Subject: Palm-sized flying astronaut

Hello,

We sell small gadget toys to families with children of eight and over. For next season we want a hand-sensing flying astronaut toy: a little spaceman that hovers indoors without a handset, and rises when a palm comes 50 to 100 mm under its feet. We have our toys made under contract, and expect 300,000 a year. The ex-works cost should stay near 4.50 euros, battery included.

The character sells it. The figure should be at least 50 mm tall, with a white suit, dark visor, red crest, chest pack and one arm raised. Keep the motors and wiring out of sight, and give it some light for a dim room.

In flight, the whole toy must stay within 190 mm wide, 120 mm deep and 140 mm high. Please aim for 24 g. We want five minutes of hovering from a single 3.7 V lithium cell, at an average of 3.3 W. It should recharge within 45 minutes from the micro-USB B cable that we pack.

Children will grab it, drop it and fly it into walls. It should survive a 750 mm fall onto a hard floor, and no piece may come off at a pull of 50 N. After switching on, allow at least two seconds to let go before anything turns. It must stop within half a second if it is blocked or turned upside down. It will be used in ordinary rooms, including humid ones, and must pass EN 71-1 and EN 62115.

Please send us a design that we can take to contract manufacturers.

Kind regards,
Product manager

**Design reasoning**

**What 27 grams asks of the air**

1. **Load.** The target is 24 g, but my sum of the pieces comes to about 27 g, so I size the drive for 0.27 N. Climbing needs a reserve, and I aim for 1.3 times the weight.

2. **Two large rotors.** Power for a given lift falls as the swept area grows.
   - Four rotors, staggered in 190 x 120 mm, can be at most 67 mm across, and sweep 14,100 mm².
   - Two 108 mm rotors on one axis share 9,200 mm² of air.
   - Two 108 mm rotors at different heights, partly overlapping, cover about 14,800 mm² seen from above. Four small ones would sweep slightly less, and need two more motors.

3. **Shafts that lean out of the helmet.** Two level rotors side by side could be about 93 mm across and would sweep nearly as much. But their vertical shafts would stand far outside the figure, and so would the motors. Shafts that lean 24° each way start inside a 41 mm helmet and run straight to hubs 65 mm apart sideways. The hubs lie 66 and 93 mm up their axes, which puts one 25 mm above the other. The lean costs lift: each rotor gives 0.27/2/cos 24° = 0.15 N.

4. **Weight ahead of the shafts.** The rotors turn in opposite senses, but their leaning torques leave a pitching couple of 2 x 2.0 x sin 24° = 1.6 mN m. A weight of 0.27 N balances it 6 mm ahead of the shafts. So the shafts stand 4.8 mm behind the seam, with motors, board and cell in front of them.

**Staying upright without a gyro sensor**

5. **Ringed rotors on a pivot.** Each rotor tilts 5° either way on a pin that lies along its blades. The spinning ring tends to keep its plane, so when the body tips, the blades feather against the tilt. This saves a gyro sensor, which serves the cost, and the ring covers the blade tips. With both rings on their stops, the rotors still clear each other by 2.5 mm.

6. **One shot of polypropylene.** Ring, crossbar, blades and hub are one light, tough moulding. At 4,950 rpm the rim runs at 28 m/s, and its hoop stress is only 905 x 28² = 0.7 MPa.

**Turning a slow rotor with a fast motor**

7. **A gear stage.** Hover takes an estimated 2.0 mN m at 4,300 rpm. A 6 x 15 mm coreless motor gives 0.68 mN m per ampere. Direct drive would need 2.9 A, but the motor cannot draw more than 3.7 V/1.6 Ω = 2.3 A. An 8-tooth pinion on a 42-tooth wheel gives 5.25 to 1. At 90% efficiency, hover then takes 2.0/(0.68 x 5.25 x 0.9) = 0.62 A, against 0.7 A rated. Full drive takes 0.84 A, so it is for short climbs. It lifts (4,950/4,300)² = 1.3 times the hover load.

8. **Nylon on acetal.** Unlike plastics wear better together than like ones. Module 0.3 keeps the wheel at 13 mm.

**Struts that are half shaft**

9. **The shaft as the outer rail.** A closed strut round each shaft would be heavier and need long cores. Here each 2 mm acetal shaft is the ladder's outer rail, and a nylon inner rail carries its bearings. These are half bearings that open to front and rear in turn, so the frame moulds flat without side cores. That choice is made for cost.

10. **Two ways past resonance.** The short strut has a 5 mm deep rail and a back rail, which put its first critical speed at an estimated 6,000 rpm. The long one stays slender, passes its critical speeds below 2,400 rpm, and runs above them.

11. **Motors pressed and hooked.** Each can is pressed into a sleeve up to a shoulder. Damp and heat can ease nylon's grip, so a hook also snaps 0.7 mm under the end cap.

12. **One pin through three pieces.** A zinc head slips over each shaft, and a 1 x 8 mm spring pin passes through hub, head and shaft. At a pull of 50 N along the shaft, its net section of 1.19 mm² carries 42 MPa on average. Acetal yields at about 65 MPa, but the hole's edge sees more than the average, so the drawn shaft isn't shown to hold. Hardened steel, which the sideways pull needs anyway, bears even three times that.

**A figure that is also the chassis**

13. **Two ABS shells.** They part at the seam and draw to front and rear. Walls are 0.9 mm, the thinnest I plan on for reliable filling. Posts in the front shell carry boards, frame and rear shell in one stack, closed by two screws. The crest is separate, because its rear edges would be undercuts in the shell.

14. **Cell, charging and switch.** The 75 mAh cell lies behind the visor, with the main board between it and the motors. Charging at 150 mA takes 30 minutes plus the final taper. Both motors blocked draw 3.7 A, far beyond a 0.3 A slide switch, so the switch only controls a transistor. Switch and socket sit in the backpack.

15. **Eyes and lights.** An infrared emitter and receiver look down through the soles, each in a black sleeve. Two lamps in the crown light the rotors, and a 5 mm lamp on the chest shows charging.

16. **Leads.** Two from each motor, five from the cell and three from the port board end in keyed plugs. None crosses a moving joint.

**How it is made**

- At 300,000 a year, injection moulding suits every plastic piece: ABS for shells and trim, nylon for frame and pinions, acetal for shafts and wheels, polypropylene for rotors.
- Rotor heads are die-cast in zinc, drilled and nickel-plated.
- Both boards are 0.8 mm FR4. The cell pad is die-cut foam, and the sensor sleeves are cut from silicone tube.
- Motors, cell, pins, screws, plugs, switch, socket, lamps and sensors are bought.

**How it goes together**

1. Press the pinions on the motors, and the motors into the frame until the hooks snap.
2. Lay each wheel in its nest, and push its shaft up through wheel and bearings.
3. Solder both boards, fit the sleeves, tape on the cell and plug it in.
4. Cement visor, chest panel and crest to the front shell.
5. Stack main board and frame on the posts, connect the plugs, and seat the port board.
6. Close the rear shell with two screws.
7. Fit heads and rotors, the lower first, matching the pips: one on the short strut, two on the long. Drive the pins.

For service, two screws release the rear shell with the rotors in place. The rotors themselves are not meant to come off.

**The brief, line by line**

- Size: met. About 168 x 108 x 125 mm with the rings on their stops.
- Figure at least 50 mm tall: met, about 60 mm.
- Character, light and hidden works: met. The shafts and struts above the helmet stay visible.
- Mass of 24 g: missed, about 27 g. The 0.9 mm walls are the main cause. Steel shafts, needed for the 50 N pull, add 0.4 cm³ x (7.85 - 1.41) = 2.6 g, and stronger struts add more. Would the buyer take 30 g or over?
- 3.3 W from one 3.7 V cell: missed. At 27 g the motors take 2 x 0.62 x 2.6 = 3.2 W and the crown lamps 2 x 0.02 x 3.7 = 0.15 W, together 3.4 W, and hover could draw up to 1.2 A, or 4.4 W. At 29.6 g, with steel shafts, the motors alone take at least 3.2 x (29.6/27)^1.5 = 3.7 W, which the buyer would have to allow.
- Five minutes: missed. 75 mAh lasts 5 minutes at 0.9 A and under 4 at 1.2 A. At 29.6 g hover draws at least 3.7 W/3.7 V = 1.0 A, which empties it in 4.5 minutes, and could draw 1.2 x 29.6/27 = 1.3 A, so the cell must hold more than 1,300 x 5/60 = 108 mAh, charge at 220 mA or more, and get more room behind the visor.
- Recharge in 45 minutes by micro-USB B: connector met, time to be tested.
- Steady hover without a handset, and response to a palm: to be tested.
- Start delay and stops: set at 3 s, 0.1 s when blocked and 0.3 s when turned over. To be tested once the controller's program is written. Turned over, or with only one rotor blocked, it misses: each free 0.78 g ring coasts for at least 0.78 x 24 x 0.054/2.0 = 0.5 s more, so turning over must be sensed sooner, and the motors driven backwards until they stand. Shorting them is not enough, as that brake fades with speed.
- 750 mm fall: missed on paper. The long strut is the weak spot. Its 1.5 x 3 mm rail sees about 51/2.25 = 23 MPa per newton pushed fore or aft at the hub, and I estimate that it yields at 2 to 3 N. At 3 N, the fall's 0.27 x 0.75 = 0.2 J would bend it 67 mm, so the frame's rails and brace must be deeper, with carbon-fibre cores sealed in the nylon against splinters. This stiffens the long strut, whose critical speeds must then be kept clear of hover and full drive. Flights into walls load the same struts, and stay open until these are stronger.
- 50 N pull: missed for a pull on either rotor across its shaft. The long strut yields at 2 to 3 N, and the short one, even with its back rail, would see over 100 MPa at 50 N. The long one's rail would see 50 x 51/2.25 = 1,130 MPa, which a core bears only in a deeper rail. The acetal shafts, pulled to the rear at their pivot pins, would see 50 x 7/0.785 = 450 MPa at the second bearing, as the top one is open on that side, and must be hardened steel. To be tested along the shafts and on every other piece.
- Humid rooms: to be tested. Soaked nylon may bring the short strut's critical speed down to 4,900 rpm, just under full drive, which the cores must prevent, and swelling leaves the gears little overlap. This must be worked out for a soaked frame before release, and the frame needs a nylon that takes up less water if the overlap runs short.
- EN 71-1 and EN 62115: to be tested.
- 4.50 euros: not costed. Two motors, no gyro sensor and a frame without side cores serve it.
- 300,000 a year: the processes suit it, but the output isn't shown. Cavities, cycle times and assembly hours must be worked out with the contract manufacturers.

**Next**

None of these changes is in the model that follows. All four steps hold up its release.

1. Size rails, cores and shafts for fall and pull, then redo weight, cost, lift, motor load, critical speeds and the gears' overlap in a soaked frame.
2. Work out sensing and braking within 0.5 s.
3. Choose the cell for the new weight, and place it to balance the toy again, as steel shafts draw the centre of mass to the rear and toward the long strut.
4. Get the buyer's answer on weight and power.

design.py (build123d, millimetres) builds the pieces and their assembly, and ends with product, the parts list, where each made piece names the folder of its shop programs. Its other words: bodies: what moves as one, the first standing still; joins: how the copies of a body hold; joints: a tree, each at 0 in the pose drawn; holds_by: the pair that keeps a setting, or hand, or load; stops: copies that meet at the end of a range; couples: gears, screws, belts and cables; cables: drawn only; order: each copy with the way it comes from, and how far; show: about six seconds of the product at work; yearly: how many are made in a year; spec: the ratings, loads, sizes and flows of such a product; drives: what moves each axis; balances: it walks, flies, swims or balances. Part 1 of 2:

FILE: design.py
"""Hand-sensing flying astronaut: a figure that hangs under two ringed rotors, each driven from inside the helmet."""

from functools import cache
from math import acos, copysign, cos, pi, radians, sin, sqrt, tan

from build123d import *


# Rotor axes. Stations are measured along an axis from the point where the two meet.
LEAN, APEX_Z = 24, 12.5
# In hover the torques of the leaning shafts add to a couple of 2 x 2.0 x sin 24 = 1.6 mN m, which the weight, 0.27 N, balances 6 ahead of them.
# So the shafts stand behind the seam, and motors, board and cell in front of them: the centre of mass lies 6 ahead
STRUT_Y = 4.8
HUB_LOW, HUB_HIGH = 66, 93
LEFT, RIGHT = -1, 1
FRONT, REAR = -1, 1
DRAFT = 1
PLAY, CLOSE, SLIP, CEMENT = 0.2, 0.1, 0.03, 0.05  # loose fit; running fit of the shafts' bearings and the rotors' pivots; head on its shaft; bond line
MOTOR_TIGHT, WHEEL_TIGHT = 0.08, 0.03  # the can in its sleeve; the wheel on its shaft. Both stop on a shoulder
PINION_TIGHT, PIN_TIGHT, PLUG_TIGHT = 0.01, 0.01, 0.04  # the spindle is knurled; the pin and the plug's contacts are springs
LEAD_IN = 0.3

# Figure. It is round in plan
WALL = 0.9  # the thinnest ABS wall that fills
INSIDE = 8  # a depth inside the figure from which features are drawn out through its wall
FULLNESS = 2.15  # of the ovals; 2 is an ellipse
HELMET_R, HELMET_H, HELMET_Z = 20.5, 18.6, 40.7
BAND_RISE, BAND_HALF, BAND_TAPER, BAND_Z = 0.5, 11.4, 5, 50
COLLAR, BELT = (16.2, 25.6, 5), (16.8, 10.4, 3.2)  # radius, level, height
TORSO = ((15.3, 10.4), (13.5, 26))  # radius and level, below and above
HIP_R, HIP_H, HIP_Z = 15.5, 4.2, 10
SEAM_RISE = 0.35
BIB, CROTCH = ((11.4, 11), (13.7, 24)), ((7.3, 5), (5, 9.6))  # half width and level, below and above
EAR, EAR_EDGE = ((6.6, 16.5), (6.4, 20.6), (4, 23), (0, 23.3)), 1.4  # radius and distance from the centre at root, rim, cap and tip
ARMS = (((-14.2, 23.4), 206, 6.8, 2.3, 3, 3.5), ((13.9, 21.1), 41, 7.6, 3.1, 3.2, 3.7))  # shoulder, angle from upright, sleeve length, radii at shoulder, wrist and glove
GLOVE_L = 3.4
BOOT_X, BOOT_TOE, BOOT_HEEL = 9.5, 13, 9  # toe and heel
BOOT_R, WELT_R = 6.5, 2.2
LEG = ((6, 4.6), (5, 6.8), (4.6, 10.5))  # radius, level
TREAD_W, TREAD_L = 1.5, 7.6  # a level strip under each drafted sole, to front and rear of the seam
VENT_L, VENT_H, VENT_Z, VENT_PITCH, VENTS = 14, 1.1, 36, 2.2, 4  # in the back of the helmet; air passes the motors and leaves at the struts
PACK_W, PACK_H, PACK_Z, PACK_Y, PACK_R, PACK_EDGE = 22, 8, 17.8, 15.2, 2.4, 1.3  # the backpack, with the switch and the charging socket

VISOR_A, VISOR_B, VISOR_Z, VISOR_T = 16.4, 10.8, 41, 1
BEAD_R, BEAD_GAP, BEAD_PROUD = 1, 0.15, 0.2
VISOR_BACK = -13.1  # blunts the visor's edge at the sides
LEDGE, TONGUE_D = 1.1, 6  # round the window behind the visor, and under the upper post
CREST_AT, CREST_TILT, CREST_T = (-10.4, 57.7), 26, 1.1
CREST = ((0, -5.6), (4.1, -3.8), (6.4, 1.2), (4.4, -0.6), (3.1, 5.6), (0, -1.2))  # foot, flank, outer tip, notch, inner tip, middle notch
GEM_W, GEM_L, GEM_AT, GEM_RISE = 2.2, 3.6, -3.6, 0.5
PETAL_RISE = 0.2  # the inner petals lie over the outer ones
PEG_D, CREST_PEG = 1.4, -2.6
PANEL_W, PANEL_H, PANEL_Z, PANEL_Y, PANEL_R, PANEL_EDGE = 15.6, 10.8, 17.6, -16.6, 2.7, 0.7
PANEL_T, PANEL_BACK, PANEL_PEG_L, PANEL_PEGS = 1, -9.4, 3.8, ((4.2, 19.6), (4.2, 15.6))
BAR_L, BAR_H, BAR_X, BAR_PITCH, BAR_RISE = 5.8, 1.4, 3.3, 3.1, 0.5
DIMPLE_R, DIMPLE_DEPTH, DIMPLE_Z = 1, 0.3, 21.2
HOSE = ((7.6, 17.9, 14.9, 2), (9, 19, 14.2, 1.9), (10.1, 20.3, 13.4, 1.8), (10.8, 21.7, 12.6, 1.6))  # each rib: x, z, how far forward, radius
LAMP_X, LAMP_D, LAMP_L, LAMP_PROUD = -3.3, 5, 8.6, 2.4

# Strut frame. Each ladder's inner rail carries the lugs; its outer rail is the rotor's shaft, which turns in them.
# Hover is at 4300 rpm and full drive 4950. The long strut is springy, passes its critical speeds below 2400 rpm, and runs above them.
# The short one has a deep rail, a deep brace and a back rail behind its shaft, which put its first critical speed at 6000 rpm, or 4900 when soaked.
RAIL_W, RAIL_OFF, RAIL_FILLET = 1.5, 5.5, 0.4
FRAME_T, RAIL_T = 2.4, {LEFT: 5, RIGHT: 3}  # depths
BACK_RAIL_W, BACK_RAIL_T, BACK_RAIL_Y = 1.8, 2, 1.3
SHAFT_D = 2
RUNGS = {LEFT: ((13.5, 0.9, 1.9, FRONT),), RIGHT: ((20.5, 1, 1.9, FRONT), (32.5, 1.8, 2.7, FRONT), (40.5, 1.8, 3, REAR))}  # distance below the hub, thickness, lug radius, open side
HUBS = {LEFT: HUB_LOW, RIGHT: HUB_HIGH}
HOLDER_DROP, HOLDER_R = 3.5, 2.9
LUG_T, LUG_R, LUG_LEAD, SPINE_W, BOSS_D = 1.5, 2.1, 0.2, 1.5, 4.7
SPINE_FOOT = 21  # the spine ends level with the motors' hooks, and takes the gate
BRACE_Z, BRACE_T, STUB_W = 52.5, 1.2, 3  # the brace between the rails, and its stub on the upper boss
PIP_D, PIP_H, PIP_PITCH, PIPS = 0.8, 0.3, 2, {LEFT: 1, RIGHT: 2}  # they pair each rotor with its strut on the line

# Drive
# Can and wheel are pressed, so as moulded only the journal's play moves the centres: from 7.45 to 7.55, where the teeth run free with a contact ratio of 1.1 or more.
MODULE, WHEEL_TEETH, PINION_TEETH, SHIFT, BACKLASH = 0.3, 42, 8, 0.3, 0.08
WHEEL_ADDENDUM, PINION_ADDENDUM = 0.9, 0.85  # in modules
CENTRES = MODULE * (WHEEL_TEETH + PINION_TEETH) / 2
SWING = 2 * 360 / WHEEL_TEETH  # each motor stands this far outward from straight ahead of its shaft, to clear the plugs
MOTOR_OUT, MOTOR_Y = CENTRES * sin(radians(SWING)), -CENTRES * cos(radians(SWING))
MOTOR_D, MOTOR_L, MOTOR_AT, SPINDLE_D, SPINDLE_L = 6, 15, 26, 0.8, 4.5
KNURL_D, KNURL_L, KNURL_RIBS = 0.88, 2, 8
PINION_AT, PINION_L = MOTOR_AT + 1.2, 2.8
WHEEL_AT, WHEEL_L, WHEEL_HUB = MOTOR_AT + CLOSE, 3.7, 4.2
WHEEL_RIM_AT, WHEEL_FACE, WHEEL_WEB = 1.5, 1.5, 0.8
JOURNAL_D, JOURNAL_AT, WHEEL_SEAT_D, WHEEL_FLATS = 3, MOTOR_AT - 2 * LUG_T, 2.4, 2.1  # the shaft's foot, and its seat in the wheel
SEAT_WALL, SEAT_BAND, SHOULDER_IN, SHOULDER_T = 0.8, 2, 2, 1
SLEEVE_R, SLEEVE_AT = MOTOR_D / 2 + SEAT_WALL, JOURNAL_AT - 2 * SEAT_BAND
HOOK_W, HOOK_T, HOOK_BARB, HOOK_LAND, HOOK_RAMP = 3.4, 1, 0.7, 0.4, 30  # the snap hook under each motor
HOOK_GAP, HOOK_FILLET = 0.3, 0.2  # under the end cap, for the can's tolerance in length; behind the barb
HOOK_R, HOOK_AT = MOTOR_D / 2 + CLOSE, MOTOR_AT - MOTOR_L - HOOK_GAP
HOOK_TIP = HOOK_AT - HOOK_LAND - (HOOK_BARB + CLOSE) / tan(radians(HOOK_RAMP))
BLOCK_R, NEST_R = JOURNAL_D / 2 + 1, WHEEL_HUB / 2 + 0.9
TIP_FLATS, TIP_AT = 1.5, 0.6  # the shaft's tip, which clocks the head; its shoulder's level in the head

# Rotors. Levels are taken from the middle of the ring.
RING_D, RING_H, RING_T = 108, 3, 0.85
CROSSBAR_H, CROSSBAR_W = 1, 1.6  # oval, for less drag than a round one; its width
RING_RIBS, RIB_R = 12, 0.4  # ejector ribs inside the ring; their number
BLADE_T = 0.85
# Radius, leading and trailing edge, pitch, camber and level; pitch and camber
BLADE = ((3.3, 4.8, 7.8, 21, 0.5, 0), (12, 5.6, 6, 16, 0.6, 0.3), (22, 6.2, 5.8, 16, 0.9, 0.5), (33, 6, 6.5, 15.5, 1, 0.2), (44, 6, 6.5, 12.5, 1, 0), (RING_D / 2 - 0.1, 5.6, 6.6, 9, 0.7, -0.05))
HUB_W, HUB_L, HUB_R, HUB_LEVELS = 6.4, 7.8, 1.8, (-0.9, 3.5)
# The shaft's full section goes 3.8 into the head, and the pivot pin is tight in both: the head rocks by 0.3 degrees, and the pin bears a pull of 60 N.
# At TILT the hub's window meets the head's neck above the pin on one side and below it on the other, so neither lift nor the pin's play
# adds to the tilt. With both rings on their stops, in any phase, the lower ring clears the upper rotor by 2.5 and the long strut by 2.4.
PIN_HOLE, PIN_L, PIN_Z, TILT = 1, 8, 2, 5
PIN_FREE = 1.15  # ISO 8750: the most that the pin's free ends, on which the hub turns, spring open to
HEAD_D, HEAD_FOOT, HEAD_TOP, NECK_D = 6, -3.2, HUB_LEVELS[1] + LEAD_IN, 3.4
HEAD_STOP = PIN_Z + (HUB_LEVELS[0] - PIN_Z - HEAD_D / 2 * sin(radians(TILT))) / cos(radians(TILT))

# Boards
# Both stand upright with their parts to the rear; their first coordinate is -x, their second z. The main one shields the cell from the motors.
BOARD_T, BOARD_Y, PORT_Y = 0.8, -8.5, 9.2
BOARD_EDGE = ((0, 9.1), (10.6, 9.9), (10.6, 13.2), (9.1, 16), (9.1, 21.5), (7, 23.6), (7, 27), (11.8, 31.8), (11.8, 45.5), (7.4, 49.9), (7.4, 54.2),
              (-7.4, 54.2), (-7.4, 48), (-8.6, 46.8), (-8.6, 31), (-6.3, 28.7), (-6.3, 13.2), (-10.6, 13.2), (-10.6, 9.9))
PORT_EDGE = ((1.9, 9.8), (1.9, 12.5), (4.5, 15.1), (8.6, 15.1), (9.6, 16.1), (9.6, 19.5), (6, 23.1), (2.9, 24.6), (2.9, 28.3))
USB_AT, USB_W, USB_H, USB_L = (-4.7, PACK_Z), 7.5, 2.5, 5  # upright micro-USB B receptacle
USB_LEGS, USB_SLOT = ((-2.8, 1.075, 1.2), (2.8, 1.075, 1.2), (0, -1.075, 1.6)), 0.5  # place and length of each shell leg's slot
SWITCH_AT, SWITCH_SIZE, SWITCH_PITCH, SWITCH_HOLE = (4.7, PACK_Z), (8.6, 3.7, 3.6), 2.5, 0.9  # upright slide switch SS-12D00 G4
SWITCH_TRAVEL, KNOB_W, KNOB_L = 2, 1.5, 4  # the knob stands 2.4 out of the backpack
SOCKETS = {"left": (3.2, 31.2, 0, 2), "right": (-3.2, 31.2, 0, 2), "cell": (-3.3, 16.4, 270, 5), "port": (4.5, 13.7, 0, 3)}  # place, angle, poles
SOCKET_SIZE, SOCKET_OFF, PLUG_SIZE, PLUG_DEPTH = (3, 3.2, 4.2), 0.45, (1.85, 2, 4), 3  # 1.25 mm wire-to-board connector; lengths beyond the poles
POLE_PITCH, POLE_D = 1.25, 0.5
PORT_LEADS_AT, PORT_LEADS_PITCH = (3.2, 21.6), 1.4
POWER_WIRE, PORT_WIRE, LEAD_BEND = 0.8, 0.6, 2.5  # over the insulation: AWG 28 and 30; least radius
EYE_X, EYE_Z, EYE_TIP, EYE_L, EYE_BODY = 8.2, 11.6, 1.2, 5.2, 3  # infrared emitter and receiver
EYES = {"emitter": (EYE_X, 2), "receiver": (-EYE_X, 3)}  # place and number of leads
LAMP_AT, LAMP_Y = (-LAMP_X, PANEL_Z), PANEL_Y - LAMP_PROUD + LAMP_L
GLOW_SIZE, GLOW_X, GLOW_Y, GLOW_TOP, GLOW_Z = (3, 2, 4), 4.8, -1.2, 59.1, 53  # two lamps lie flush in the crown and light the rotors; their leads' level
LEAD_D, LEAD_HOLE, LEAD_PITCH = 0.45, 0.7, 2.54
SLEEVE_D, SLEEVE_BORE, SLEEVE_L = 4, 2.8, 4.8
CELL_SIZE, CELL_R, CELL_AT = (17, 14, 6), 1.5, (2.5, 40.1)  # left of centre, against the weight of the longer strut
PAD_SIZE, PAD_R, PAD_GAP = (12, 10, 2), 1, 1.5  # squeezed to the gap, it presses the cell into its cradle and lets it swell
CRADLE_Y, CRADLE_PITCH, CRADLE_Z = -12.5, 8, (30.8, 50.8)  # the cradle's rim, and its two upright ribs

# Fixing of the shells
# Each screw post carries the main board and the frame, the lower one the port board too. A slim third post backs both boards and aligns the hips.
POSTS = ((COLLAR[1], PORT_Y, PORT_Y + BOARD_T), (49.2, STRUT_Y + RAIL_T[LEFT] / 2, STRUT_Y + RAIL_T[LEFT] / 2))  # level, back of the frame's boss, seat of the rear shell
POSTS_Z = [z for z, *_ in POSTS]
POST_D, POST_RIB, POST_OVER, PILOT_D = 3.2, 4.8, 0.6, 1.1
STEADY_Z, STEADY_D = 11.6, 2.2
SCREW_D, SCREW_L, SCREW_HEAD = 1.4, 6, 2.7
TIP_GAP = 0.3  # over the post, so that the screw clamps frame and boards
WELL_D, WELL_FLOOR = 3.2, POST_OVER + TIP_GAP + 1  # the floor, behind the seat
GLOVE_BOSS, GLOVE_PEG_L = 2.8, 1.4

BOARD = Plane((0, BOARD_Y, 0), x_dir=(-1, 0, 0), z_dir=(0, 1, 0)).location
PORT = Pos(0, PORT_Y - BOARD_Y, 0) * BOARD
CREST_PLACE = Pos(0, *CREST_AT) * Rot(CREST_TILT, 0, 0)
SLOPE = tan(radians(DRAFT))
UP = (Align.CENTER, Align.CENTER, Align.MIN)


def axis_of(side):
    """The frame of a rotor axis: z along the shaft, y to the rear."""
    return Pos(0, STRUT_Y, APEX_Z) * Rot(0, side * LEAN, 0)


def across(y):
    """A sketch plane at depth y, with x to the right and z up; it looks forward."""
    return Plane.XZ.offset(-y)


def mirrored(half):
    """A symmetric outline from the points of its right half."""
    return [*half, *[(-x, z) for x, z in reversed(half) if x]]


def rod(x, z, y0, y1, d0, d1=None):
    """A round plug along y."""
    plane = Plane((x, y0, z), x_dir=(1, 0, 0), z_dir=(0, y1 - y0, 0))
    return Solid.make_cone(d0 / 2, d1 / 2, abs(y1 - y0), plane) if d1 else Solid.make_cylinder(d0 / 2, abs(y1 - y0), plane)


def post_d(y, d=POST_D):
    """A post's diameter at depth y: it tapers from d at the main board."""
    return d - (y - BOARD_Y) * SLOPE


def row(count, pitch):
    """Places in a row about its middle."""
    return [pitch * (k - (count - 1) / 2) for k in range(count)]


# ---------------------------------------------------------------- the figure's skin

def oval(r, h, z):
    """Half of a full oval, from pole to pole."""
    turns = [radians(a) for a in range(-90, 91, 15)]
    points = [(r * abs(cos(t)) ** (2 / FULLNESS), z + h * copysign(abs(sin(t)) ** (2 / FULLNESS), t)) for t in turns]
    with BuildSketch() as half:
        with BuildLine():
            Spline(points, tangents=((1, 0), (-1, 0)))
            Line(points[-1], points[0])
        make_face()
    return half.sketch


def hoop(r, z, h, wall):
    """Half section of the collar or the belt: a round edge between faces that open by 10 degrees."""
    centre, edge, opening = r - h / 2, h / 2 - wall, radians(10)
    x, dz = centre + edge * sin(opening), edge * cos(opening)
    with BuildSketch() as half:
        with BuildLine():
            Polyline((x, z + dz), (0, z + dz + x * tan(opening)), (0, z - dz - x * tan(opening)), (x, z - dz))
            ThreePointArc((x, z - dz), (r - wall, z), (x, z + dz))
        make_face()
    return half.sketch


def helmet_front(x, z, rise=0):
    """The y of the helmet's face."""
    r = (HELMET_R + rise) * (1 - abs((z - HELMET_Z) / (HELMET_H + rise)) ** FULLNESS) ** (1 / FULLNESS)
    return -sqrt(r * r - x * x)


@cache
def dome(rise, side=FRONT):
    """The helmet's whole oval, grown by rise."""
    with BuildPart() as part:
        with BuildSketch(Plane.XZ.rotated((0, 0, -90 * side))):
            add(oval(HELMET_R + rise, HELMET_H + rise, HELMET_Z))
        revolve(axis=Axis.Z)
    return part.part


def torso(rise):
    (r0, z0), (r1, z1) = TORSO
    return Solid.make_cone(r0 + rise, r1 + rise, z1 - z0, Plane((0, 0, z0), x_dir=(0, 1, 0), z_dir=(0, 0, 1)))


def rear_half(outline, origin, x_dir, y_dir):
    """An outline in the seam plane, turned half round its own y axis toward the rear."""
    normal = Vector(x_dir).cross(Vector(y_dir))
    with BuildPart() as part:
        with BuildSketch(Plane(origin, x_dir=x_dir, z_dir=normal)):
            add(outline)
        revolve(axis=Axis(origin, Vector(y_dir) * -normal.Y), revolution_arc=180)
    return part.part


def trunk(wall):
    (r0, z0), (r1, z1) = TORSO
    with BuildSketch() as outline:
        add(oval(HELMET_R - wall, HELMET_H - wall, HELMET_Z))
        add(hoop(*COLLAR, wall))
        Polygon((0, z0), (r0 - wall, z0), (r1 - wall, z1), (0, z1), align=None)
        add(hoop(*BELT, wall))
        add(oval(HIP_R - 1.3 * wall, HIP_H - wall, HIP_Z))
    return rear_half(outline.sketch, (0, 0, 0), (1, 0, 0), (0, 0, 1))


def ear(side, wall):
    root, rim, cap, tip = EAR
    with BuildSketch() as outline:
        Polygon((0, root[1]), (root[0] - wall, root[1]), (rim[0] - wall, rim[1] - 0.4 * wall), (cap[0] - 0.4 * wall, cap[1] - wall), (0, tip[1] - wall), align=None)
        fillet(outline.vertices().filter_by(lambda v: v.X > 1 and v.Y > root[1] + 1), EAR_EDGE - wall)
    return rear_half(outline.sketch, (0, 0, HELMET_Z), (0, 0, 1), (side, 0, 0))


def arm(sizes, wall):
    """A sleeve with a round shoulder, and a mitten."""
    (x, z), angle, sleeve, shoulder, wrist, glove = sizes
    a, palm = radians(angle), sleeve + GLOVE_L
    with BuildSketch() as outline:
        with BuildLine():
            RadiusArc((0, wall - shoulder), (shoulder - wall, 0), wall - shoulder)
            Polyline((shoulder - wall, 0), (wrist - wall, sleeve + wall), (glove - wall, sleeve + wall + 0.1), (glove - wall, palm))
            EllipticalCenterArc((0, palm), glove - wall, 0.9 * glove - wall, start_angle=0, arc_size=90)
            Line((0, palm + 0.9 * glove - wall), (0, wall - shoulder))
        make_face()
    return rear_half(outline.sketch, (x, 0, z), (cos(a), 0, -sin(a)), (sin(a), 0, cos(a)))


def palms():
    return [(x + (sleeve + GLOVE_L) * sin(radians(a)), z + (sleeve + GLOVE_L) * cos(radians(a))) for (x, z), a, sleeve, *_ in ARMS]


@cache
def boot(length, wall):
    """Half a boot: a round form drawn out to its length. The sole rises from the seam by the draft."""
    with BuildPart() as form:
        with BuildSketch(Plane.XZ.rotated((0, 0, -90))):
            with BuildLine():
                welt = CenterArc((BOOT_R - WELT_R, WELT_R), WELT_R - wall, -90, 90)
                upper = Spline(welt @ 1, *[(r - 1.1 * wall, z) for r, z in LEG], tangents=((0, 1), (0, 1)))
                Polyline(upper @ 1, (0, LEG[-1][1]), (0, wall), welt @ 0)
            make_face()
        revolve(axis=Axis.Z)
    stretch = (length - 1.3 * wall) / (BOOT_R - wall)
    drawn = form.part.transform_geometry(Matrix([[1, 0, 0, 0], [0, stretch, 0, 0], [0, stretch * SLOPE, 1, 0], [0, 0, 0, 1]]))
    return drawn.solid().split(Plane.XZ, Keep.BOTTOM)


def band(wall):
    """The raised strip over the crown."""
    half, far = BAND_HALF - wall, HELMET_R
    with BuildPart() as part:
        with BuildSketch(Plane.XY.offset(BAND_Z + 5 * wall)):
            Polygon(mirrored([(half, 0), (half - far * tan(radians(BAND_TAPER)), far)]), align=None)
        extrude(amount=HELMET_H, dir=(0, 0, 1))
        add(dome(BAND_RISE - wall, REAR), mode=Mode.INTERSECT)
    return part.part


def backpack(wall):
    with BuildPart() as part:
        with BuildSketch(across(PACK_Y - wall)):
            with Locations((0, PACK_Z)):
                RectangleRounded(PACK_W - 2 * wall, PACK_H - 2 * wall, PACK_R - wall)
        extrude(amount=PACK_Y / 2 + 2 * wall, taper=-DRAFT)
        fillet(part.faces().sort_by(Axis.Y)[-1].edges(), PACK_EDGE - wall)
    return part.part


@cache
def figure(side, wall):
    """The front or rear half of the figure as one solid; with a wall, the room inside it."""
    with BuildPart() as part:
        add(trunk(wall))
        add(band(wall))
        for hand in (LEFT, RIGHT):
            add(ear(hand, wall))
            add(boot(BOOT_TOE if side == FRONT else BOOT_HEEL, wall).translate((hand * BOOT_X, 0, 0)))
        for sizes in ARMS:
            add(arm(sizes, wall))
        if side == FRONT:
            mirror(about=Plane.XZ, mode=Mode.REPLACE)
        else:
            add(backpack(wall))
    return part.part


def bead():
    """The rounded frame that runs round the visor."""
    sections, skirt = [], INSIDE
    for t in (radians(a) for a in range(0, 360, 15)):
        x, z = VISOR_A * cos(t), VISOR_Z + VISOR_B * sin(t)
        out = Vector(VISOR_B * cos(t), 0, VISOR_A * sin(t)).normalized()
        centre = Vector(x, helmet_front(x, z, VISOR_T) + BEAD_R - BEAD_PROUD, z) + out * (BEAD_R + BEAD_GAP)
        with BuildLine(Plane(centre, x_dir=out, z_dir=out.cross(Vector(0, 1, 0)))) as section:
            Polyline((BEAD_R, 0), (BEAD_R + skirt * 4 * SLOPE, skirt), (-BEAD_R - skirt * SLOPE, skirt), (-BEAD_R, 0))
            ThreePointArc((-BEAD_R, 0), (0, -BEAD_R), (BEAD_R, 0))
        sections.append(section.wire())
    return Solid.make_loft([*sections, sections[0]])


def patch(outline, surface):
    """A seamed patch of the suit: what a surface holds within an outline seen from the front."""
    with BuildPart() as part:
        with BuildSketch(Plane.XZ):
            Polygon(mirrored(outline), align=None)
        extrude(amount=HELMET_R, dir=(0, -1, 0))
        add(surface, mode=Mode.INTERSECT)
    return part.part


def hips(rise):
    with BuildPart() as part:
        with BuildSketch(Plane.XZ):
            add(oval(HIP_R + rise, HIP_H + rise, HIP_Z))
        revolve(axis=Axis.Z)
    return part.part


def notches(side):
    """Openings at the seam: the sensors, in the front shell the crown lamps, in the rear one the struts."""
    with BuildPart() as part:
        with Locations((0, 0, -1)), GridLocations(2 * EYE_X, 0, 2, 1):
            Cylinder(SLEEVE_D / 2 + CEMENT, 3, align=UP)
        if side == FRONT:
            with BuildSketch(Plane.XY.offset(GLOW_TOP - GLOW_SIZE[2])):
                with GridLocations(2 * GLOW_X, 0, 2, 1):
                    RectangleRounded(GLOW_SIZE[0] + 2 * PLAY, GLOW_SIZE[1] - 2 * GLOW_Y + 2 * PLAY, 0.3)
            extrude(amount=6)
        else:
            for hand in (LEFT, RIGHT):
                back, mouth = (BACK_RAIL_Y + BACK_RAIL_T if hand == LEFT else RAIL_T[hand] / 2) + 0.3, -STRUT_Y - 1
                rail, shaft_side, flare = -hand * (RAIL_OFF + RAIL_W / 2 + 0.3), hand * (SHAFT_D / 2 + 0.4), hand * (back - mouth) * SLOPE
                with BuildSketch(Plane(axis_of(hand)).offset((HELMET_Z - APEX_Z) / cos(radians(LEAN)) + 4)) as slot:
                    Polygon((rail, back), (rail - flare, mouth), (shaft_side + flare, mouth), (shaft_side, back), align=None)
                    fillet(slot.vertices().group_by(Axis.Y)[-1], 0.5)
                extrude(amount=15)
    return part.part


def treads(side):
    """The figure stands level on these. It is launched from the hand, but a soft start on a table doesn't tip it."""
    with BuildPart() as part:
        with Locations((0, side * TREAD_L / 2, 0)), GridLocations(2 * BOOT_X, 0, 2, 1):
            Box(TREAD_W, TREAD_L, WALL - CLOSE, align=UP)
    return part.part


def wells():
    """The rear shell's screw wells."""
    return [rod(0, z, seat + WELL_FLOOR, HELMET_R + 1, WELL_D, WELL_D + (HELMET_R - seat) * SLOPE * 2) for z, _, seat in POSTS]


def cradle():
    """Three notched ribs behind the visor that hold the cell on five sides."""
    (length, width, thickness), (u, z), (low, high) = CELL_SIZE, CELL_AT, CRADLE_Z
    with BuildPart() as part:
        with BuildSketch(across(CRADLE_Y)):
            with Locations((-u, (low + high) / 2)), GridLocations(CRADLE_PITCH, 0, 2, 1):
                Rectangle(WALL, high - low)
            with Locations((0, z)):
                Rectangle(2 * VISOR_A, WALL)
        extrude(amount=INSIDE, taper=-0.6 * DRAFT)
        add(dome(-PLAY), mode=Mode.INTERSECT)
        with BuildSketch(across(BOARD_Y - PAD_GAP - thickness)):
            with Locations((-u, z)):
                Rectangle(length + PLAY, width + PLAY)
        extrude(amount=-thickness, taper=-3 * DRAFT, mode=Mode.SUBTRACT)
    return part.part


# ---------------------------------------------------------------- shells and trim

def make_front_shell():
    """It carries the cell's cradle, and the posts on which boards, frame and rear shell are stacked."""
    with BuildPart() as room:
        add(figure(FRONT, WALL))
        for z, d in (*[(z, POST_D) for z in POSTS_Z], (STEADY_Z, STEADY_D)):  # posts, with ribs that carry the board
            add(rod(0, z, BOARD_Y, -HELMET_R, d, post_d(-HELMET_R, d)), mode=Mode.SUBTRACT)
            with BuildSketch(across(BOARD_Y)):
                with Locations((0, z)):
                    Rectangle(POST_RIB, WALL)
            extrude(amount=HELMET_R, taper=-0.6 * DRAFT, mode=Mode.SUBTRACT)
        for x, z in palms():
            add(rod(x, z, 1, -5, GLOVE_BOSS, GLOVE_BOSS + 0.2), mode=Mode.SUBTRACT)
    with BuildPart() as seat:  # the crown strip ends at the bead
        with BuildSketch(across(-INSIDE)):
            with Locations((0, VISOR_Z)):
                Ellipse(VISOR_A + BEAD_R, VISOR_B + BEAD_R)
        extrude(amount=HELMET_R)
        add(dome(0), mode=Mode.SUBTRACT)
    with BuildPart() as part:
        add(figure(FRONT, 0))
        add(seat.part, mode=Mode.SUBTRACT)
        add(bead())
        add(patch(BIB, torso(SEAM_RISE)))
        add(patch(CROTCH, hips(SEAM_RISE)))
        add(treads(FRONT))
        add(room.part, mode=Mode.SUBTRACT)
        add(notches(FRONT), mode=Mode.SUBTRACT)
        with BuildSketch(across(-INSIDE)):
            with Locations((0, VISOR_Z)):
                Ellipse(VISOR_A - LEDGE, VISOR_B - LEDGE)
            with Locations((0, POSTS_Z[1])):
                Circle(TONGUE_D / 2, mode=Mode.SUBTRACT)
        extrude(amount=HELMET_R, mode=Mode.SUBTRACT)
        add(cradle())
        with BuildSketch(across(-INSIDE)):
            with Locations((LAMP_X, PANEL_Z)):
                Circle((LAMP_D + PLAY) / 2)
            with Locations(*PANEL_PEGS):
                Circle((PEG_D + PLAY) / 2)
            with Locations((0, (CREST_PLACE * Pos(0, CREST_PEG, -0.5)).position.Z)):
                Rectangle(PEG_D + PLAY, 1.8)
        extrude(amount=HELMET_R, mode=Mode.SUBTRACT)
        for z, _, back in POSTS:  # spigots that locate boards, frame and rear shell
            tip = back + POST_OVER
            add(rod(0, z, BOARD_Y, tip - LEAD_IN, POST_D, post_d(tip)))
            add(rod(0, z, tip - LEAD_IN, tip, post_d(tip), post_d(tip) - 2 * LEAD_IN))
            add(rod(0, z, tip, back + WELL_FLOOR - SCREW_L - 0.8, PILOT_D + 0.05, PILOT_D - 0.05), mode=Mode.SUBTRACT)
        add(rod(0, STEADY_Z, BOARD_Y, PORT_Y, STEADY_D, post_d(PORT_Y, STEADY_D)))
        add(rod(0, STEADY_Z, PORT_Y, PORT_Y + BOARD_T + GLOVE_PEG_L, PEG_D - 0.1, PEG_D - 0.4))
        for x, z in palms():
            add(rod(x, z, 0, GLOVE_PEG_L, PEG_D - 0.2, PEG_D - 0.4))
    return part.part


def make_rear_shell():
    with BuildPart() as room:
        add(figure(REAR, WALL))
        for z, _, seat in POSTS:
            add(rod(0, z, seat, HELMET_R + 1, WELL_D + 2 * WALL, WELL_D + 2 * WALL + (HELMET_R - seat) * SLOPE * 2), mode=Mode.SUBTRACT)
        add(rod(0, STEADY_Z, PORT_Y + BOARD_T, HELMET_R, GLOVE_BOSS, GLOVE_BOSS + 0.2), mode=Mode.SUBTRACT)
        for x, z in palms():
            add(rod(x, z, -1, 5, GLOVE_BOSS, GLOVE_BOSS + 0.2), mode=Mode.SUBTRACT)
    with BuildPart() as part:
        add(figure(REAR, 0))
        add(treads(REAR))
        add(room.part, mode=Mode.SUBTRACT)
        add(notches(REAR), mode=Mode.SUBTRACT)
        add(wells(), mode=Mode.SUBTRACT)
        for z, _, seat in POSTS:
            add(rod(0, z, 0, seat + POST_OVER + TIP_GAP, post_d(seat) + CLOSE), mode=Mode.SUBTRACT)
            add(rod(0, z, 0, seat + WELL_FLOOR + 1, SCREW_D + 0.2), mode=Mode.SUBTRACT)
        add(rod(0, STEADY_Z, PORT_Y, PORT_Y + BOARD_T + 2 * GLOVE_PEG_L, PEG_D - 0.1), mode=Mode.SUBTRACT)
        for x, z in palms():
            add(rod(x, z, -1, GLOVE_PEG_L + 0.3, PEG_D), mode=Mode.SUBTRACT)
        with BuildSketch(across(INSIDE)):
            with Locations((0, VENT_Z)), GridLocations(0, VENT_PITCH, 1, VENTS):
                SlotOverall(VENT_L, VENT_H)
            with Locations((-USB_AT[0], PACK_Z)):
                RectangleRounded(USB_W + 2 * PLAY, USB_H + 2 * PLAY, 0.3)
            with Locations((-SWITCH_AT[0], PACK_Z)):
                RectangleRounded(KNOB_W + SWITCH_TRAVEL + 3 * PLAY, KNOB_W + 3 * PLAY, 0.3)
        extrude(amount=-HELMET_R, mode=Mode.SUBTRACT)
    return part.part


def make_visor():
    """Cemented on the ledge inside the bead."""
    with BuildPart() as part:
        with BuildSketch(across(VISOR_BACK)):
            with Locations((0, VISOR_Z)):
                Ellipse(VISOR_A, VISOR_B)
        extrude(amount=HELMET_R)
        add(dome(CEMENT + VISOR_T), mode=Mode.INTERSECT)
        add(dome(CEMENT), mode=Mode.SUBTRACT)
    return part.part


def crown(rise):
    """The crown strip's surface as the crest sees it."""
    return dome(BAND_RISE + rise).moved(CREST_PLACE.inverse())


def make_crest():
    """A piece of its own: on the crown's slope its rear edges would be undercuts in the shell's mould."""
    foot, flank, outer, notch, inner, middle = CREST
    with BuildPart() as gem:
        with BuildSketch(Plane.XY.offset(-3)):
            with Locations((0, GEM_AT)):
                Polygon(mirrored([(0, -GEM_L / 2), (GEM_W / 2, 0), (0, GEM_L / 2)]), align=None)
        extrude(amount=6)
        add(crown(CREST_T + GEM_RISE), mode=Mode.INTERSECT)
    with BuildPart() as leaves:
        with BuildSketch(Plane.XY.offset(-3)):
            Polygon(mirrored([(0, GEM_AT - GEM_L / 4), (notch[0] + PETAL_RISE, notch[1]), (notch[0] + PETAL_RISE, inner[1] + 1)]), align=None)
        extrude(amount=6)
        add(crown(CREST_T + PETAL_RISE), mode=Mode.INTERSECT)
        add(crown(CREST_T))
    with BuildPart() as part:
        with BuildSketch(Plane.XY.offset(-3)) as petals:
            with BuildLine():
                ThreePointArc(foot, flank, outer)
                Line(outer, notch)
                SagittaArc(notch, inner, -0.25)
                SagittaArc(inner, middle, -0.35)
                mirror(about=Plane.YZ)
            make_face()
            fillet(petals.vertices().filter_by(lambda v: v.Y > foot[1] + 1), 0.25)
        extrude(amount=6)
        add(leaves.part, mode=Mode.INTERSECT)
        add(gem.part)
        add(crown(CEMENT), mode=Mode.SUBTRACT)
        with Locations((0, CREST_PEG, -1)):
            Cylinder(PEG_D / 2, 1.4, align=UP)
    return part.part


def panel_pocket(wall):
    with BuildPart() as part:
        with BuildSketch(across(PANEL_Y + wall)):
            with Locations((0, PANEL_Z)):
                RectangleRounded(PANEL_W - 2 * wall - 0.3, PANEL_H - 2 * wall - 0.3, PANEL_R - wall)
        extrude(amount=-INSIDE, taper=-DRAFT)
        fillet(part.faces().sort_by(Axis.Y)[0].edges(), PANEL_T / 3)
    return part.part


def make_chest_panel():
    with BuildPart() as part:
        with BuildSketch(across(PANEL_BACK)):
            with Locations((0, PANEL_Z)):
                RectangleRounded(PANEL_W, PANEL_H, PANEL_R)
        extrude(amount=PANEL_BACK - PANEL_Y, taper=DRAFT)
        fillet(part.faces().sort_by(Axis.Y)[0].edges(), PANEL_EDGE)
        for hand in (LEFT, RIGHT):  # ribbed hoses
            for x, z, forward, r in HOSE:
                with BuildSketch(Plane.XY.offset(z)):
                    with Locations((hand * x, r - forward)):
                        add(hose_rib(r))
                revolve(axis=Axis((hand * x, 0, z), (0, 1, 0)))
        with BuildSketch(across(PANEL_Y)):
            with Locations((BAR_X, PANEL_Z)), GridLocations(0, BAR_PITCH, 1, 2):
                SlotOverall(BAR_L, BAR_H)
        extrude(amount=BAR_RISE, taper=20)
        with Locations((0, PANEL_Y - DIMPLE_R + DIMPLE_DEPTH, DIMPLE_Z)):
            Sphere(DIMPLE_R, mode=Mode.SUBTRACT)
        split(bisect_by=across(PANEL_BACK), keep=Keep.TOP)
        add(panel_pocket(PANEL_T), mode=Mode.SUBTRACT)
        add(chest(CEMENT), mode=Mode.SUBTRACT)
        add(rod(LAMP_X, PANEL_Z, 0, PANEL_Y - 1, LAMP_D + PLAY), mode=Mode.SUBTRACT)
        for x, z in PANEL_PEGS:
            add(rod(x, z, PANEL_Y + PANEL_T / 2, PANEL_Y + PANEL_PEG_L, PEG_D, PEG_D - 0.1))
    return part.part


def hose_rib(r):
    """Half section of one rib of a hose: a round crown on a drafted skirt."""
    with BuildSketch() as half:
        with BuildLine():
            RadiusArc((0, -r), (r, 0), -r)
            Polyline((r, 0), (r + INSIDE * SLOPE, INSIDE), (0, INSIDE), (0, -r))
        make_face()
    return half.sketch


def chest(rise):
    """Torso, collar and belt, grown by rise: what the panel lies on."""
    (r0, z0), (r1, z1) = TORSO
    with BuildPart() as part:
        with BuildSketch(Plane.YZ):
            add(hoop(*COLLAR, -rise))
            Polygon((0, z0), (r0 + SEAM_RISE + rise, z0), (r1 + SEAM_RISE + rise, z1), (0, z1), align=None)
            add(hoop(*BELT, -rise))
        revolve(axis=Axis.Z)
    return part.part


# ---------------------------------------------------------------- strut frame

def open_seat(d, centre, way, reach):
    """A half bearing: a round seat at (0, centre) whose flared mouth opens along y."""
    r, flare = way * d / 2, way * (d / 2 + reach * SLOPE)
    with BuildSketch() as seat:
        with BuildLine():
            ThreePointArc((-r, centre), (0, centre - r), (r, centre))
            Polyline((r, centre), (flare, centre + way * reach), (-flare, centre + way * reach), (-r, centre))
        make_face()
    return seat.sketch


def lugs(side):
    """The half bearings of one shaft above its wheel: first station, thickness, radius, open side, play. The rungs only steady it."""
    above, top = WHEEL_AT + WHEEL_L + CLOSE, HUBS[side] - HOLDER_DROP
    rungs = [(HUBS[side] - drop - t / 2, t, r, way, PLAY) for drop, t, r, way in RUNGS[side]]
    return [(above, LUG_T, LUG_R, REAR, CLOSE), (above + LUG_T, LUG_T, LUG_R, FRONT, CLOSE), *rungs,
            (top - 2 * LUG_T, LUG_T, HOLDER_R, FRONT, CLOSE), (top - LUG_T, LUG_T, HOLDER_R, REAR, CLOSE)]


@cache
def seats(side, way, longer=0):
    """All seats of one side that open the given way, in that axis's frame. Can and shaft enter from below, so each seat has its lead-in there."""
    can, journal = (MOTOR_D - MOTOR_TIGHT, side * MOTOR_OUT, MOTOR_Y), (JOURNAL_D + CLOSE, 0, 0)
    rows = [(s, t, SHAFT_D + play, 0, 0) for s, t, _, opening, play in lugs(side) if opening == way]
    if way == FRONT:  # the tooth force presses the shaft into these, which one half of the mould forms
        rows += [(JOURNAL_AT + LUG_T, LUG_T, *journal), (JOURNAL_AT, 2 * LUG_T, *can), (SLEEVE_AT, SEAT_BAND, *can)]
    else:
        rows += [(JOURNAL_AT, LUG_T, *journal), (SLEEVE_AT + SEAT_BAND, SEAT_BAND, *can)]
    with BuildPart() as part:
        for s, t, d, x, y in rows:
            with BuildSketch(Plane.XY.offset(s - longer)):
                with Locations((x, 0)):
                    add(open_seat(d, y, way, 4.5 - MOTOR_Y))
            extrude(amount=t + 2 * longer)
            if not longer:
                with BuildSketch(Plane.XY.offset(s)):
                    with Locations((x, 0)):
                        add(open_seat(d + 2 * LUG_LEAD, y, way, 4.5 - MOTOR_Y))
                extrude(amount=2 * LUG_LEAD, taper=45)
        if way == REAR:  # the nest in which the wheel's hub waits for the shaft
            with BuildSketch(Plane.XY.offset(MOTOR_AT - longer)):
                add(open_seat(WHEEL_HUB + 2 * PLAY, 0, way, NEST_R + 1))
            extrude(amount=SHOULDER_T + PLAY)
    return part.part


def motor_seat(side):
    """A sleeve into which the can is pressed up to a shoulder, in one block with the bearing of the shaft's foot; in that axis's frame."""
    out, lean = side * MOTOR_OUT, -MOTOR_Y * SLOPE
    with BuildPart() as part:
        with Locations((out, MOTOR_Y, SLEEVE_AT)):  # its foot tapers, to clear the figure's neck
            Cone(SLEEVE_R - LUG_LEAD, SLEEVE_R, SEAT_BAND, align=UP)
        with Locations((out, MOTOR_Y, SLEEVE_AT + SEAT_BAND)):
            Cylinder(SLEEVE_R, MOTOR_AT + SHOULDER_T - SLEEVE_AT - SEAT_BAND, align=UP)
        with Locations((out + side * (SHOULDER_IN - SLEEVE_R), MOTOR_Y, MOTOR_AT)):  # only the shoulder stands beyond the motor's face
            Box(2 * SLEEVE_R, 3 * SLEEVE_R, SHOULDER_T, align=UP, mode=Mode.SUBTRACT)
        with BuildSketch(Plane.XY.offset(JOURNAL_AT)):
            with BuildLine():
                ThreePointArc((-BLOCK_R, 0), (0, BLOCK_R), (BLOCK_R, 0))
                Polyline((BLOCK_R, 0), (BLOCK_R + side * lean, MOTOR_Y), (side * lean - BLOCK_R, MOTOR_Y), (-BLOCK_R, 0))
            make_face()
        extrude(amount=MOTOR_AT - JOURNAL_AT)
        with Locations((0, 0, MOTOR_AT)):
            Cylinder(NEST_R, SHOULDER_T, arc_size=180, rotation=(0, 0, 180), align=None)
    return part.part


def motor_hook(side):
    """A springy arm on the sleeve's inner side. Its barb snaps under the end cap, and keeps the motor in when damp and heat ease the nylon's grip."""
    barb, back = MOTOR_D / 2 - HOOK_BARB, HOOK_R + HOOK_T
    outline = ((HOOK_R, JOURNAL_AT), (HOOK_R, HOOK_AT), (barb, HOOK_AT), (barb, HOOK_AT - HOOK_LAND), (HOOK_R, HOOK_TIP), (back, HOOK_TIP), (back, JOURNAL_AT))
    corners = [(side * (MOTOR_OUT - r), s) for r, s in outline]
    with BuildPart() as part:
        with BuildSketch(across(MOTOR_Y)) as hook:
            Polygon(corners[::-side], align=None)
            fillet(hook.vertices().sort_by_distance((*corners[1], 0))[0], HOOK_FILLET)
        extrude(amount=HOOK_W / 2, both=True)
    return part.part


def back_rail_span():
    """Stations between which the short strut's back rail joins the lugs that open to the front."""
    bearings = lugs(LEFT)
    return bearings[1][0], bearings[-1][0]


def strut(side):
    """One ladder with its lugs, ties and motor seat, in that axis's frame."""
    bearings, inward, lean = lugs(side), -side, radians(LEAN)
    above, top = bearings[0][0], HUBS[side] - HOLDER_DROP
    to_spine = lambda s, t, x: [(x, s), (inward * s * tan(lean), s), (inward * (s + t) * tan(lean), s + t), (x, s + t)]
    with BuildPart() as part:
        with BuildSketch(Plane.XZ) as ladder:
            with Locations((inward * RAIL_OFF, (above + top) / 2)):
                Rectangle(RAIL_W, top - above)
            for s, t in ((JOURNAL_AT, 2 * LUG_T), (above, LUG_T)):  # ties
                Polygon(to_spine(s, t, 0)[::inward], align=None)
            for s, t, *_ in bearings[1:]:
                with Locations((inward * RAIL_OFF / 2, s + t / 2)):
                    Rectangle(RAIL_OFF, t)
            fillet(ladder.vertices().filter_by(lambda v: abs(abs(v.X) - RAIL_OFF) < RAIL_W and v.Y > above), RAIL_FILLET)
        extrude(amount=FRAME_T / 2, both=True)
        with BuildSketch(Plane.XZ):  # the rail and its tie are deeper than the rungs
            with Locations((inward * RAIL_OFF, (above + top) / 2)):
                Rectangle(RAIL_W, top - above)
            Polygon(to_spine(above, LUG_T, inward * RAIL_OFF)[::inward], align=None)
        extrude(amount=RAIL_T[side] / 2, both=True)
        for s, t, r, *_ in bearings:
            with Locations((0, 0, s)):
                Cylinder(r, t, align=UP)
        if side == LEFT:  # back rail, and the bridge that joins it to the rail's brace
            (foot, end), bridge = back_rail_span(), (BRACE_Z - APEX_Z - RAIL_OFF * sin(lean)) / cos(lean)
            with Locations((0, BACK_RAIL_Y + BACK_RAIL_T / 2, foot)):
                Box(BACK_RAIL_W, BACK_RAIL_T, end - foot, align=UP)
            with BuildSketch(Plane.XY.offset(bridge - LUG_T / 2)):
                Polygon((0, BACK_RAIL_Y), (BACK_RAIL_Y, BACK_RAIL_Y), (BACK_RAIL_Y, -FRAME_T / 2), (RAIL_OFF, -FRAME_T / 2), (RAIL_OFF, RAIL_T[side] / 2), (0, RAIL_T[side] / 2), align=None)
            extrude(amount=LUG_T)
        add(motor_seat(side))
        for way in (FRONT, REAR):
            add(seats(side, way), mode=Mode.SUBTRACT)
        add(motor_hook(side))
        with Locations(*[(inward * RAIL_OFF, RAIL_T[side] / 2, top - 2 * LUG_T + s) for s in row(PIPS[side], PIP_PITCH)]):
            Cone(PIP_D / 2, PIP_D / 4, PIP_H, rotation=(-90, 0, 0), align=UP)
    return part.part


def boss_bores():
    """Where the posts pass through the frame."""
    return [rod(0, z, BOARD_Y, back + 1, POST_D + CLOSE, post_d(back + 1) + CLOSE) for z, back, _ in POSTS]


def make_strut_frame():
    high, front = POSTS_Z[1], BOARD_Y + BOARD_T
    reach = (BRACE_Z - APEX_Z) * tan(radians(LEAN)) - RAIL_OFF / cos(radians(LEAN))
    with BuildPart() as part:
        with Locations((0, STRUT_Y, SPINE_FOOT)):  # spine, stub and brace
            Box(SPINE_W, FRAME_T, high - SPINE_FOOT, align=UP)
        with Locations((0, STRUT_Y, high)):
            Box(STUB_W, RAIL_T[LEFT], BRACE_Z + BRACE_T / 2 - high, align=UP)
        for side in (LEFT, RIGHT):
            with Locations((side * reach / 2, STRUT_Y, BRACE_Z)):
                Box(reach, RAIL_T[side], BRACE_T)
            add(strut(side).moved(axis_of(side)))
        for z, back, _ in POSTS:  # bosses that press the board on the posts
            for end in (front, back):
                add(rod(0, z, STRUT_Y, end, BOSS_D + 0.2, BOSS_D + 0.2 - abs(end - STRUT_Y) * SLOPE))
        add(boss_bores(), mode=Mode.SUBTRACT)
    return part.part


# ---------------------------------------------------------------- drive

def shaft(hub):
    """From below: a journal whose shoulder lifts the wheel, the wheel's seat, the running length, and a tip with the pivot pin's hole. Seat and tip have two flats."""
    r, foot, seat, end, tip = SHAFT_D / 2, JOURNAL_D / 2, WHEEL_SEAT_D / 2, WHEEL_AT + WHEEL_L - CLOSE, hub + HEAD_TOP
    with BuildPart() as part:
        with BuildSketch(Plane.XZ):
            Polygon((0, JOURNAL_AT), (foot - LEAD_IN, JOURNAL_AT), (foot, JOURNAL_AT + LEAD_IN), (foot, WHEEL_AT), (seat, WHEEL_AT), (seat, end - LEAD_IN), (r, end),
                    (r, tip - 2 * LEAD_IN), (r - 0.4, tip), (0, tip), align=None)
        revolve(axis=Axis.Z)
        for level, flats, length in ((WHEEL_AT, WHEEL_FLATS, WHEEL_L), (hub + TIP_AT, TIP_FLATS, HEAD_TOP)):
            with Locations((0, 0, level)), GridLocations(0, flats + SHAFT_D, 1, 2):
                Box(2 * SHAFT_D, SHAFT_D, length, align=UP, mode=Mode.SUBTRACT)
        add(rod(0, hub + PIN_Z, -SHAFT_D, SHAFT_D, PIN_HOLE), mode=Mode.SUBTRACT)
    return part.part


def flatted_bore(d, flats):
    """A round bore that centres a part on its shaft, with two flats that turn it."""
    with BuildSketch() as section:
        Circle(d / 2)
        Rectangle(2 * d, flats + CEMENT, mode=Mode.INTERSECT)
    return section.sketch


def make_short_shaft():
    return shaft(HUB_LOW)


def make_long_shaft():
    return shaft(HUB_HIGH)


def involute(teeth, shift, addendum, first):
    """A spur gear's outline, 20 degrees pressure angle and round roots, with a tooth at the angle first."""
    pressure, pitch_r = radians(20), MODULE * teeth / 2
    base, root, tip = pitch_r * cos(pressure), pitch_r + MODULE * (shift - 1.25), pitch_r + MODULE * (shift + addendum)
    thick = MODULE * (pi / 2 + 2 * shift * tan(pressure)) - BACKLASH / 2
    start = max(base, root + 0.25 * MODULE)
    radii = [start + (tip - start) * k / 4 for k in range(5)]
    halves = [thick / 2 / pitch_r + tan(pressure) - pressure - tan(a) + a for a in (acos(base / r) for r in radii)]
    polar = lambda r, a: (r * cos(a), r * sin(a))
    with BuildSketch() as gear:
        with BuildLine():
            for k in range(teeth):
                middle, step = radians(first) + 2 * pi * k / teeth, 2 * pi / teeth
                for hand in (-1, 1):
                    Spline([polar(r, middle + hand * half) for r, half in zip(radii, halves)])
                Line(polar(tip, middle - halves[-1]), polar(tip, middle + halves[-1]))
                ThreePointArc(polar(start, middle + halves[0]), polar(root, middle + step / 2), polar(start, middle + step - halves[0]))
        make_face()
    return gear.sketch


def wheel_recess():
    with BuildPart() as part:
        with BuildSketch(Plane.XY.offset(WHEEL_RIM_AT + WHEEL_WEB)):
            Circle(MODULE * WHEEL_TEETH / 2 - 1.4)
            Circle(WHEEL_HUB / 2 - 0.3, mode=Mode.SUBTRACT)
        extrude(amount=WHEEL_FACE - WHEEL_WEB)
        fillet(part.faces().sort_by(Axis.Z)[0].outer_wire().edges(), WHEEL_WEB / 2)
    return part.part

def make_gear_wheel():
    """The shaft is pushed through it from below, up to the shoulder. Its hub carries the lift, and any pull on the rotor, to the lug above it."""
    with BuildPart() as part:
        with BuildSketch(Plane.XY.offset(WHEEL_RIM_AT)):
            add(involute(WHEEL_TEETH, -SHIFT, WHEEL_ADDENDUM, 180 / WHEEL_TEETH - 90))
        extrude(amount=WHEEL_FACE)
        add(wheel_recess(), mode=Mode.SUBTRACT)
        Cylinder(WHEEL_HUB / 2, WHEEL_L, align=UP)
        fillet(part.edges().filter_by(GeomType.CIRCLE).filter_by(lambda e: abs(e.radius - WHEEL_HUB / 2) < 0.01 and 0.1 < e.center().Z < WHEEL_L - 0.1), WHEEL_WEB / 3)
        with BuildSketch():
            add(flatted_bore(WHEEL_SEAT_D - WHEEL_TIGHT, WHEEL_FLATS))
        extrude(amount=WHEEL_L, mode=Mode.SUBTRACT)
        Cone((WHEEL_SEAT_D + LEAD_IN) / 2, SHAFT_D / 2, 2 * LEAD_IN, align=UP, mode=Mode.SUBTRACT)
    return part.part


def make_pinion():
    bore = (SPINDLE_D - PINION_TIGHT) / 2
    with BuildPart() as part:
        with BuildSketch():
            add(involute(PINION_TEETH, SHIFT, PINION_ADDENDUM, 90))
        extrude(amount=PINION_L)
        Cylinder(bore, PINION_L, align=UP, mode=Mode.SUBTRACT)
        Cone(bore + LEAD_IN / 2, bore, LEAD_IN, align=UP, mode=Mode.SUBTRACT)
    return part.part


def neck_r(level):
    """The head's neck tapers from its flange."""
    return NECK_D / 2 - abs(level - HEAD_STOP) * SLOPE


def head_casting():
    """The rotor head as cast. Its neck is the stop of the ring's tilt, and its flange backs the hub in a knock."""
    r, bore, high = HEAD_D / 2, (SHAFT_D + SLIP) / 2, HUB_LEVELS[1]
    with BuildPart() as part:
        with BuildSketch(Plane.XZ):
            Polygon((0, HEAD_FOOT), (neck_r(HEAD_FOOT), HEAD_FOOT), (NECK_D / 2, HEAD_STOP - 1.1), (r - 0.03, HEAD_STOP - 0.7), (r, HEAD_STOP), (NECK_D / 2, HEAD_STOP),
                    (neck_r(high), high), (neck_r(high) - LUG_LEAD, HEAD_TOP), (0, HEAD_TOP), align=None)
        revolve(axis=Axis.Z)
        with Locations((0, 0, HEAD_FOOT)):
            Cylinder(bore, TIP_AT - HEAD_FOOT, align=UP, mode=Mode.SUBTRACT)
            Cone(bore + LUG_LEAD, bore, LEAD_IN, align=UP, mode=Mode.SUBTRACT)
        with BuildSketch(Plane.XY.offset(TIP_AT)):
            add(flatted_bore(2 * bore, TIP_FLATS))
        extrude(amount=HEAD_TOP, mode=Mode.SUBTRACT)
    return part.part


def make_rotor_head():
    with BuildPart() as part:
        add(head_casting())
        add(rod(0, PIN_Z, -NECK_D, NECK_D, PIN_HOLE), mode=Mode.SUBTRACT)
    return part.part


# ---------------------------------------------------------------- rotors

def camber_line(sizes, spin):
    """Trailing edge, crest and leading edge of the front blade at one row. spin is 1 for anticlockwise from above."""
    r, lead, trail, pitch, camber, level = sizes
    rise = tan(radians(pitch))
    points = [(-trail, 0), ((lead - trail) / 2, camber), (lead, 0)]
    return [Vector(spin * x, -r, level + x * rise + bulge) for x, bulge in points]


def blade(spin):
    """A cambered, twisted plate with round edges."""
    sections = []
    for sizes in BLADE:
        line = Edge.make_three_point_arc(*camber_line(sizes, spin))
        upper, lower = ([line @ u + (line % u).cross(Vector(0, face, 0)) * BLADE_T / 2 for u in (0.03, 0.5, 0.97)] for face in (1, -1))
        arcs = (upper, (upper[2], line @ 1, lower[2]), lower[::-1], (lower[0], line @ 0, upper[0]))
        sections.append(Wire([Edge.make_three_point_arc(*points) for points in arcs]))
    with BuildPart() as part:
        add(Solid.make_loft(sections))
        Cylinder((RING_D - RING_T) / 2, 20, mode=Mode.INTERSECT)
    return part.part


@cache
def pin_seats(way):
    """Half bearings for the pivot pin: the inner pair opens downward, the outer pair upward."""
    inner, outer = NECK_D / 2 - PLAY, HUB_L / 2
    middle = (NECK_D / 2 + outer) / 2
    y0, y1 = (inner, middle) if way < 0 else (middle, outer)
    with BuildPart() as part:
        with BuildSketch(across(y1)):
            add(open_seat(PIN_FREE + CLOSE, PIN_Z, way, 3.5))
        extrude(amount=y1 - y0)
        mirror(about=Plane.XZ)
    return part.part


@cache
def hub_window():
    """It narrows upward, so that at TILT its lower and upper edges both meet the head's neck."""
    tilt = radians(TILT)
    with BuildPart() as part:
        for level in HUB_LEVELS:
            with BuildSketch(Plane.XY.offset(level)):
                RectangleRounded(2 * (neck_r(level) + abs(level - PIN_Z) * sin(tilt)) / cos(tilt), 2 * neck_r(level) + CLOSE, 0.5)
        loft(ruled=True)
    return part.part


def rotor(spin):
    """Ring, crossbar, two blades and hub. It pivots on the pin about the blades' span, so that the ring feathers them."""
    r, (low, high) = RING_D / 2, HUB_LEVELS
    with BuildPart() as part:
        with BuildSketch(Plane.XZ):
            Polygon((r - RING_T, -RING_H / 2), (r - 0.04, -RING_H / 2), (r, 0), (r - 0.04, RING_H / 2), (r - RING_T, RING_H / 2), align=None)
        revolve(axis=Axis.Z)
        with PolarLocations(r - RING_T, RING_RIBS, 180 / RING_RIBS):
            Cylinder(RIB_R, RING_H)
        with BuildSketch(Plane.YZ.offset(RING_T / 2 - r)):
            SlotOverall(CROSSBAR_W, CROSSBAR_H)
        extrude(amount=RING_D - RING_T)
        with PolarLocations(HUB_W, 2), GridLocations(PIP_PITCH, 0, PIPS[spin], 1):
            Cone(PIP_D / 2, PIP_D / 4, CROSSBAR_H / 2 + PIP_H, align=UP)
        with PolarLocations(0, 2):
            add(blade(spin))
        with BuildSketch(Plane.XY.offset(high)):
            RectangleRounded(HUB_W - 0.1, HUB_L - 0.1, HUB_R)
        extrude(amount=low - high, taper=-0.6 * DRAFT)
        add(hub_window(), mode=Mode.SUBTRACT)
        for way in (-1, 1):
            add(pin_seats(way), mode=Mode.SUBTRACT)
    return part.part


def make_left_rotor():
    return rotor(-1)


def make_right_rotor():
    return rotor(1)


# ---------------------------------------------------------------- boards, and the parts on them

def leads(count):
    """Places of a lamp's or a sensor's leads in their row."""
    return row(count, LEAD_PITCH / (count - 1))


def socket_place(name):
    """A socket on the main board: its poles run along x, the first at -x, and its body and key lie toward +y."""
    u, v, angle, _ = SOCKETS[name]
    return Pos(u, v) * Rot(0, 0, angle)


def poles(name):
    return [socket_place(name) * Pos(x, 0) for x in row(SOCKETS[name][-1], POLE_PITCH)]


def make_board():
    rows = [*[(u, EYE_Z, count) for u, count in EYES.values()], (*LAMP_AT, 2), *[(side * GLOW_X, GLOW_Z, 2) for side in (LEFT, RIGHT)]]
    with BuildPart() as part:
        with BuildSketch() as outline:
            Polygon(BOARD_EDGE, align=None)
            fillet(outline.vertices(), 0.6)
            for z, d in board_holes():
                with Locations((0, z)):
                    Circle(d / 2, mode=Mode.SUBTRACT)
            with Locations(*[(u + du, v) for u, v, count in rows for du in leads(count)]):
                Circle(LEAD_HOLE / 2, mode=Mode.SUBTRACT)
            with Locations(*[pole for name in SOCKETS for pole in poles(name)]):
                Circle(POLE_D / 2, mode=Mode.SUBTRACT)
        extrude(amount=BOARD_T)
    return part.part


def board_holes():
    """Level and diameter of the holes for the posts."""
    return [*[(z, POST_D + PLAY) for z in POSTS_Z], (STEADY_Z, STEADY_D + PLAY)]


def port_holes():
    return [(POSTS_Z[0], round(post_d(PORT_Y) + PLAY, 1)), (STEADY_Z, PEG_D)]


def make_port_board():
    with BuildPart() as part:
        with BuildSketch() as outline:
            Polygon(mirrored(PORT_EDGE), align=None)
            fillet(outline.vertices(), 0.6)
            for z, d in port_holes():
                with Locations((0, z)):
                    Circle(d / 2, mode=Mode.SUBTRACT)
            with Locations(SWITCH_AT), GridLocations(SWITCH_PITCH, 0, 3, 1):
                Circle(SWITCH_HOLE / 2, mode=Mode.SUBTRACT)
            with Locations(PORT_LEADS_AT), GridLocations(PORT_LEADS_PITCH, 0, 3, 1):
                Circle(LEAD_HOLE / 2, mode=Mode.SUBTRACT)
            for u, v, length in USB_LEGS:
                with Locations(USB_AT), Locations((u, v)):
                    SlotOverall(length, USB_SLOT, mode=Mode.SUBTRACT)
        extrude(amount=BOARD_T)
    return part.part


def make_cell_pad():
    with BuildPart() as part:
        with BuildSketch():
            RectangleRounded(*PAD_SIZE[:2], PAD_R)
        extrude(amount=PAD_SIZE[2])
    return part.part


def make_sensor_sleeve():
    with BuildPart() as part:
        with BuildSketch():
            Circle(SLEEVE_D / 2)
            Circle(SLEEVE_BORE / 2, mode=Mode.SUBTRACT)
        extrude(amount=SLEEVE_L)
    return part.part


# ---------------------------------------------------------------- bought parts

def make_motor_can():
    with BuildPart() as part:
        with Locations((0, 0, -MOTOR_L)):
            Cylinder(MOTOR_D / 2, MOTOR_L, align=UP)
        chamfer(part.edges().filter_by(GeomType.CIRCLE), 0.3)
        Cylinder(1.2, 0.6, align=UP)
        with Locations((0, 0, 1 - MOTOR_L)):
            Cylinder(SPINDLE_D / 2 + 0.02, MOTOR_L, align=UP, mode=Mode.SUBTRACT)
    return part.part
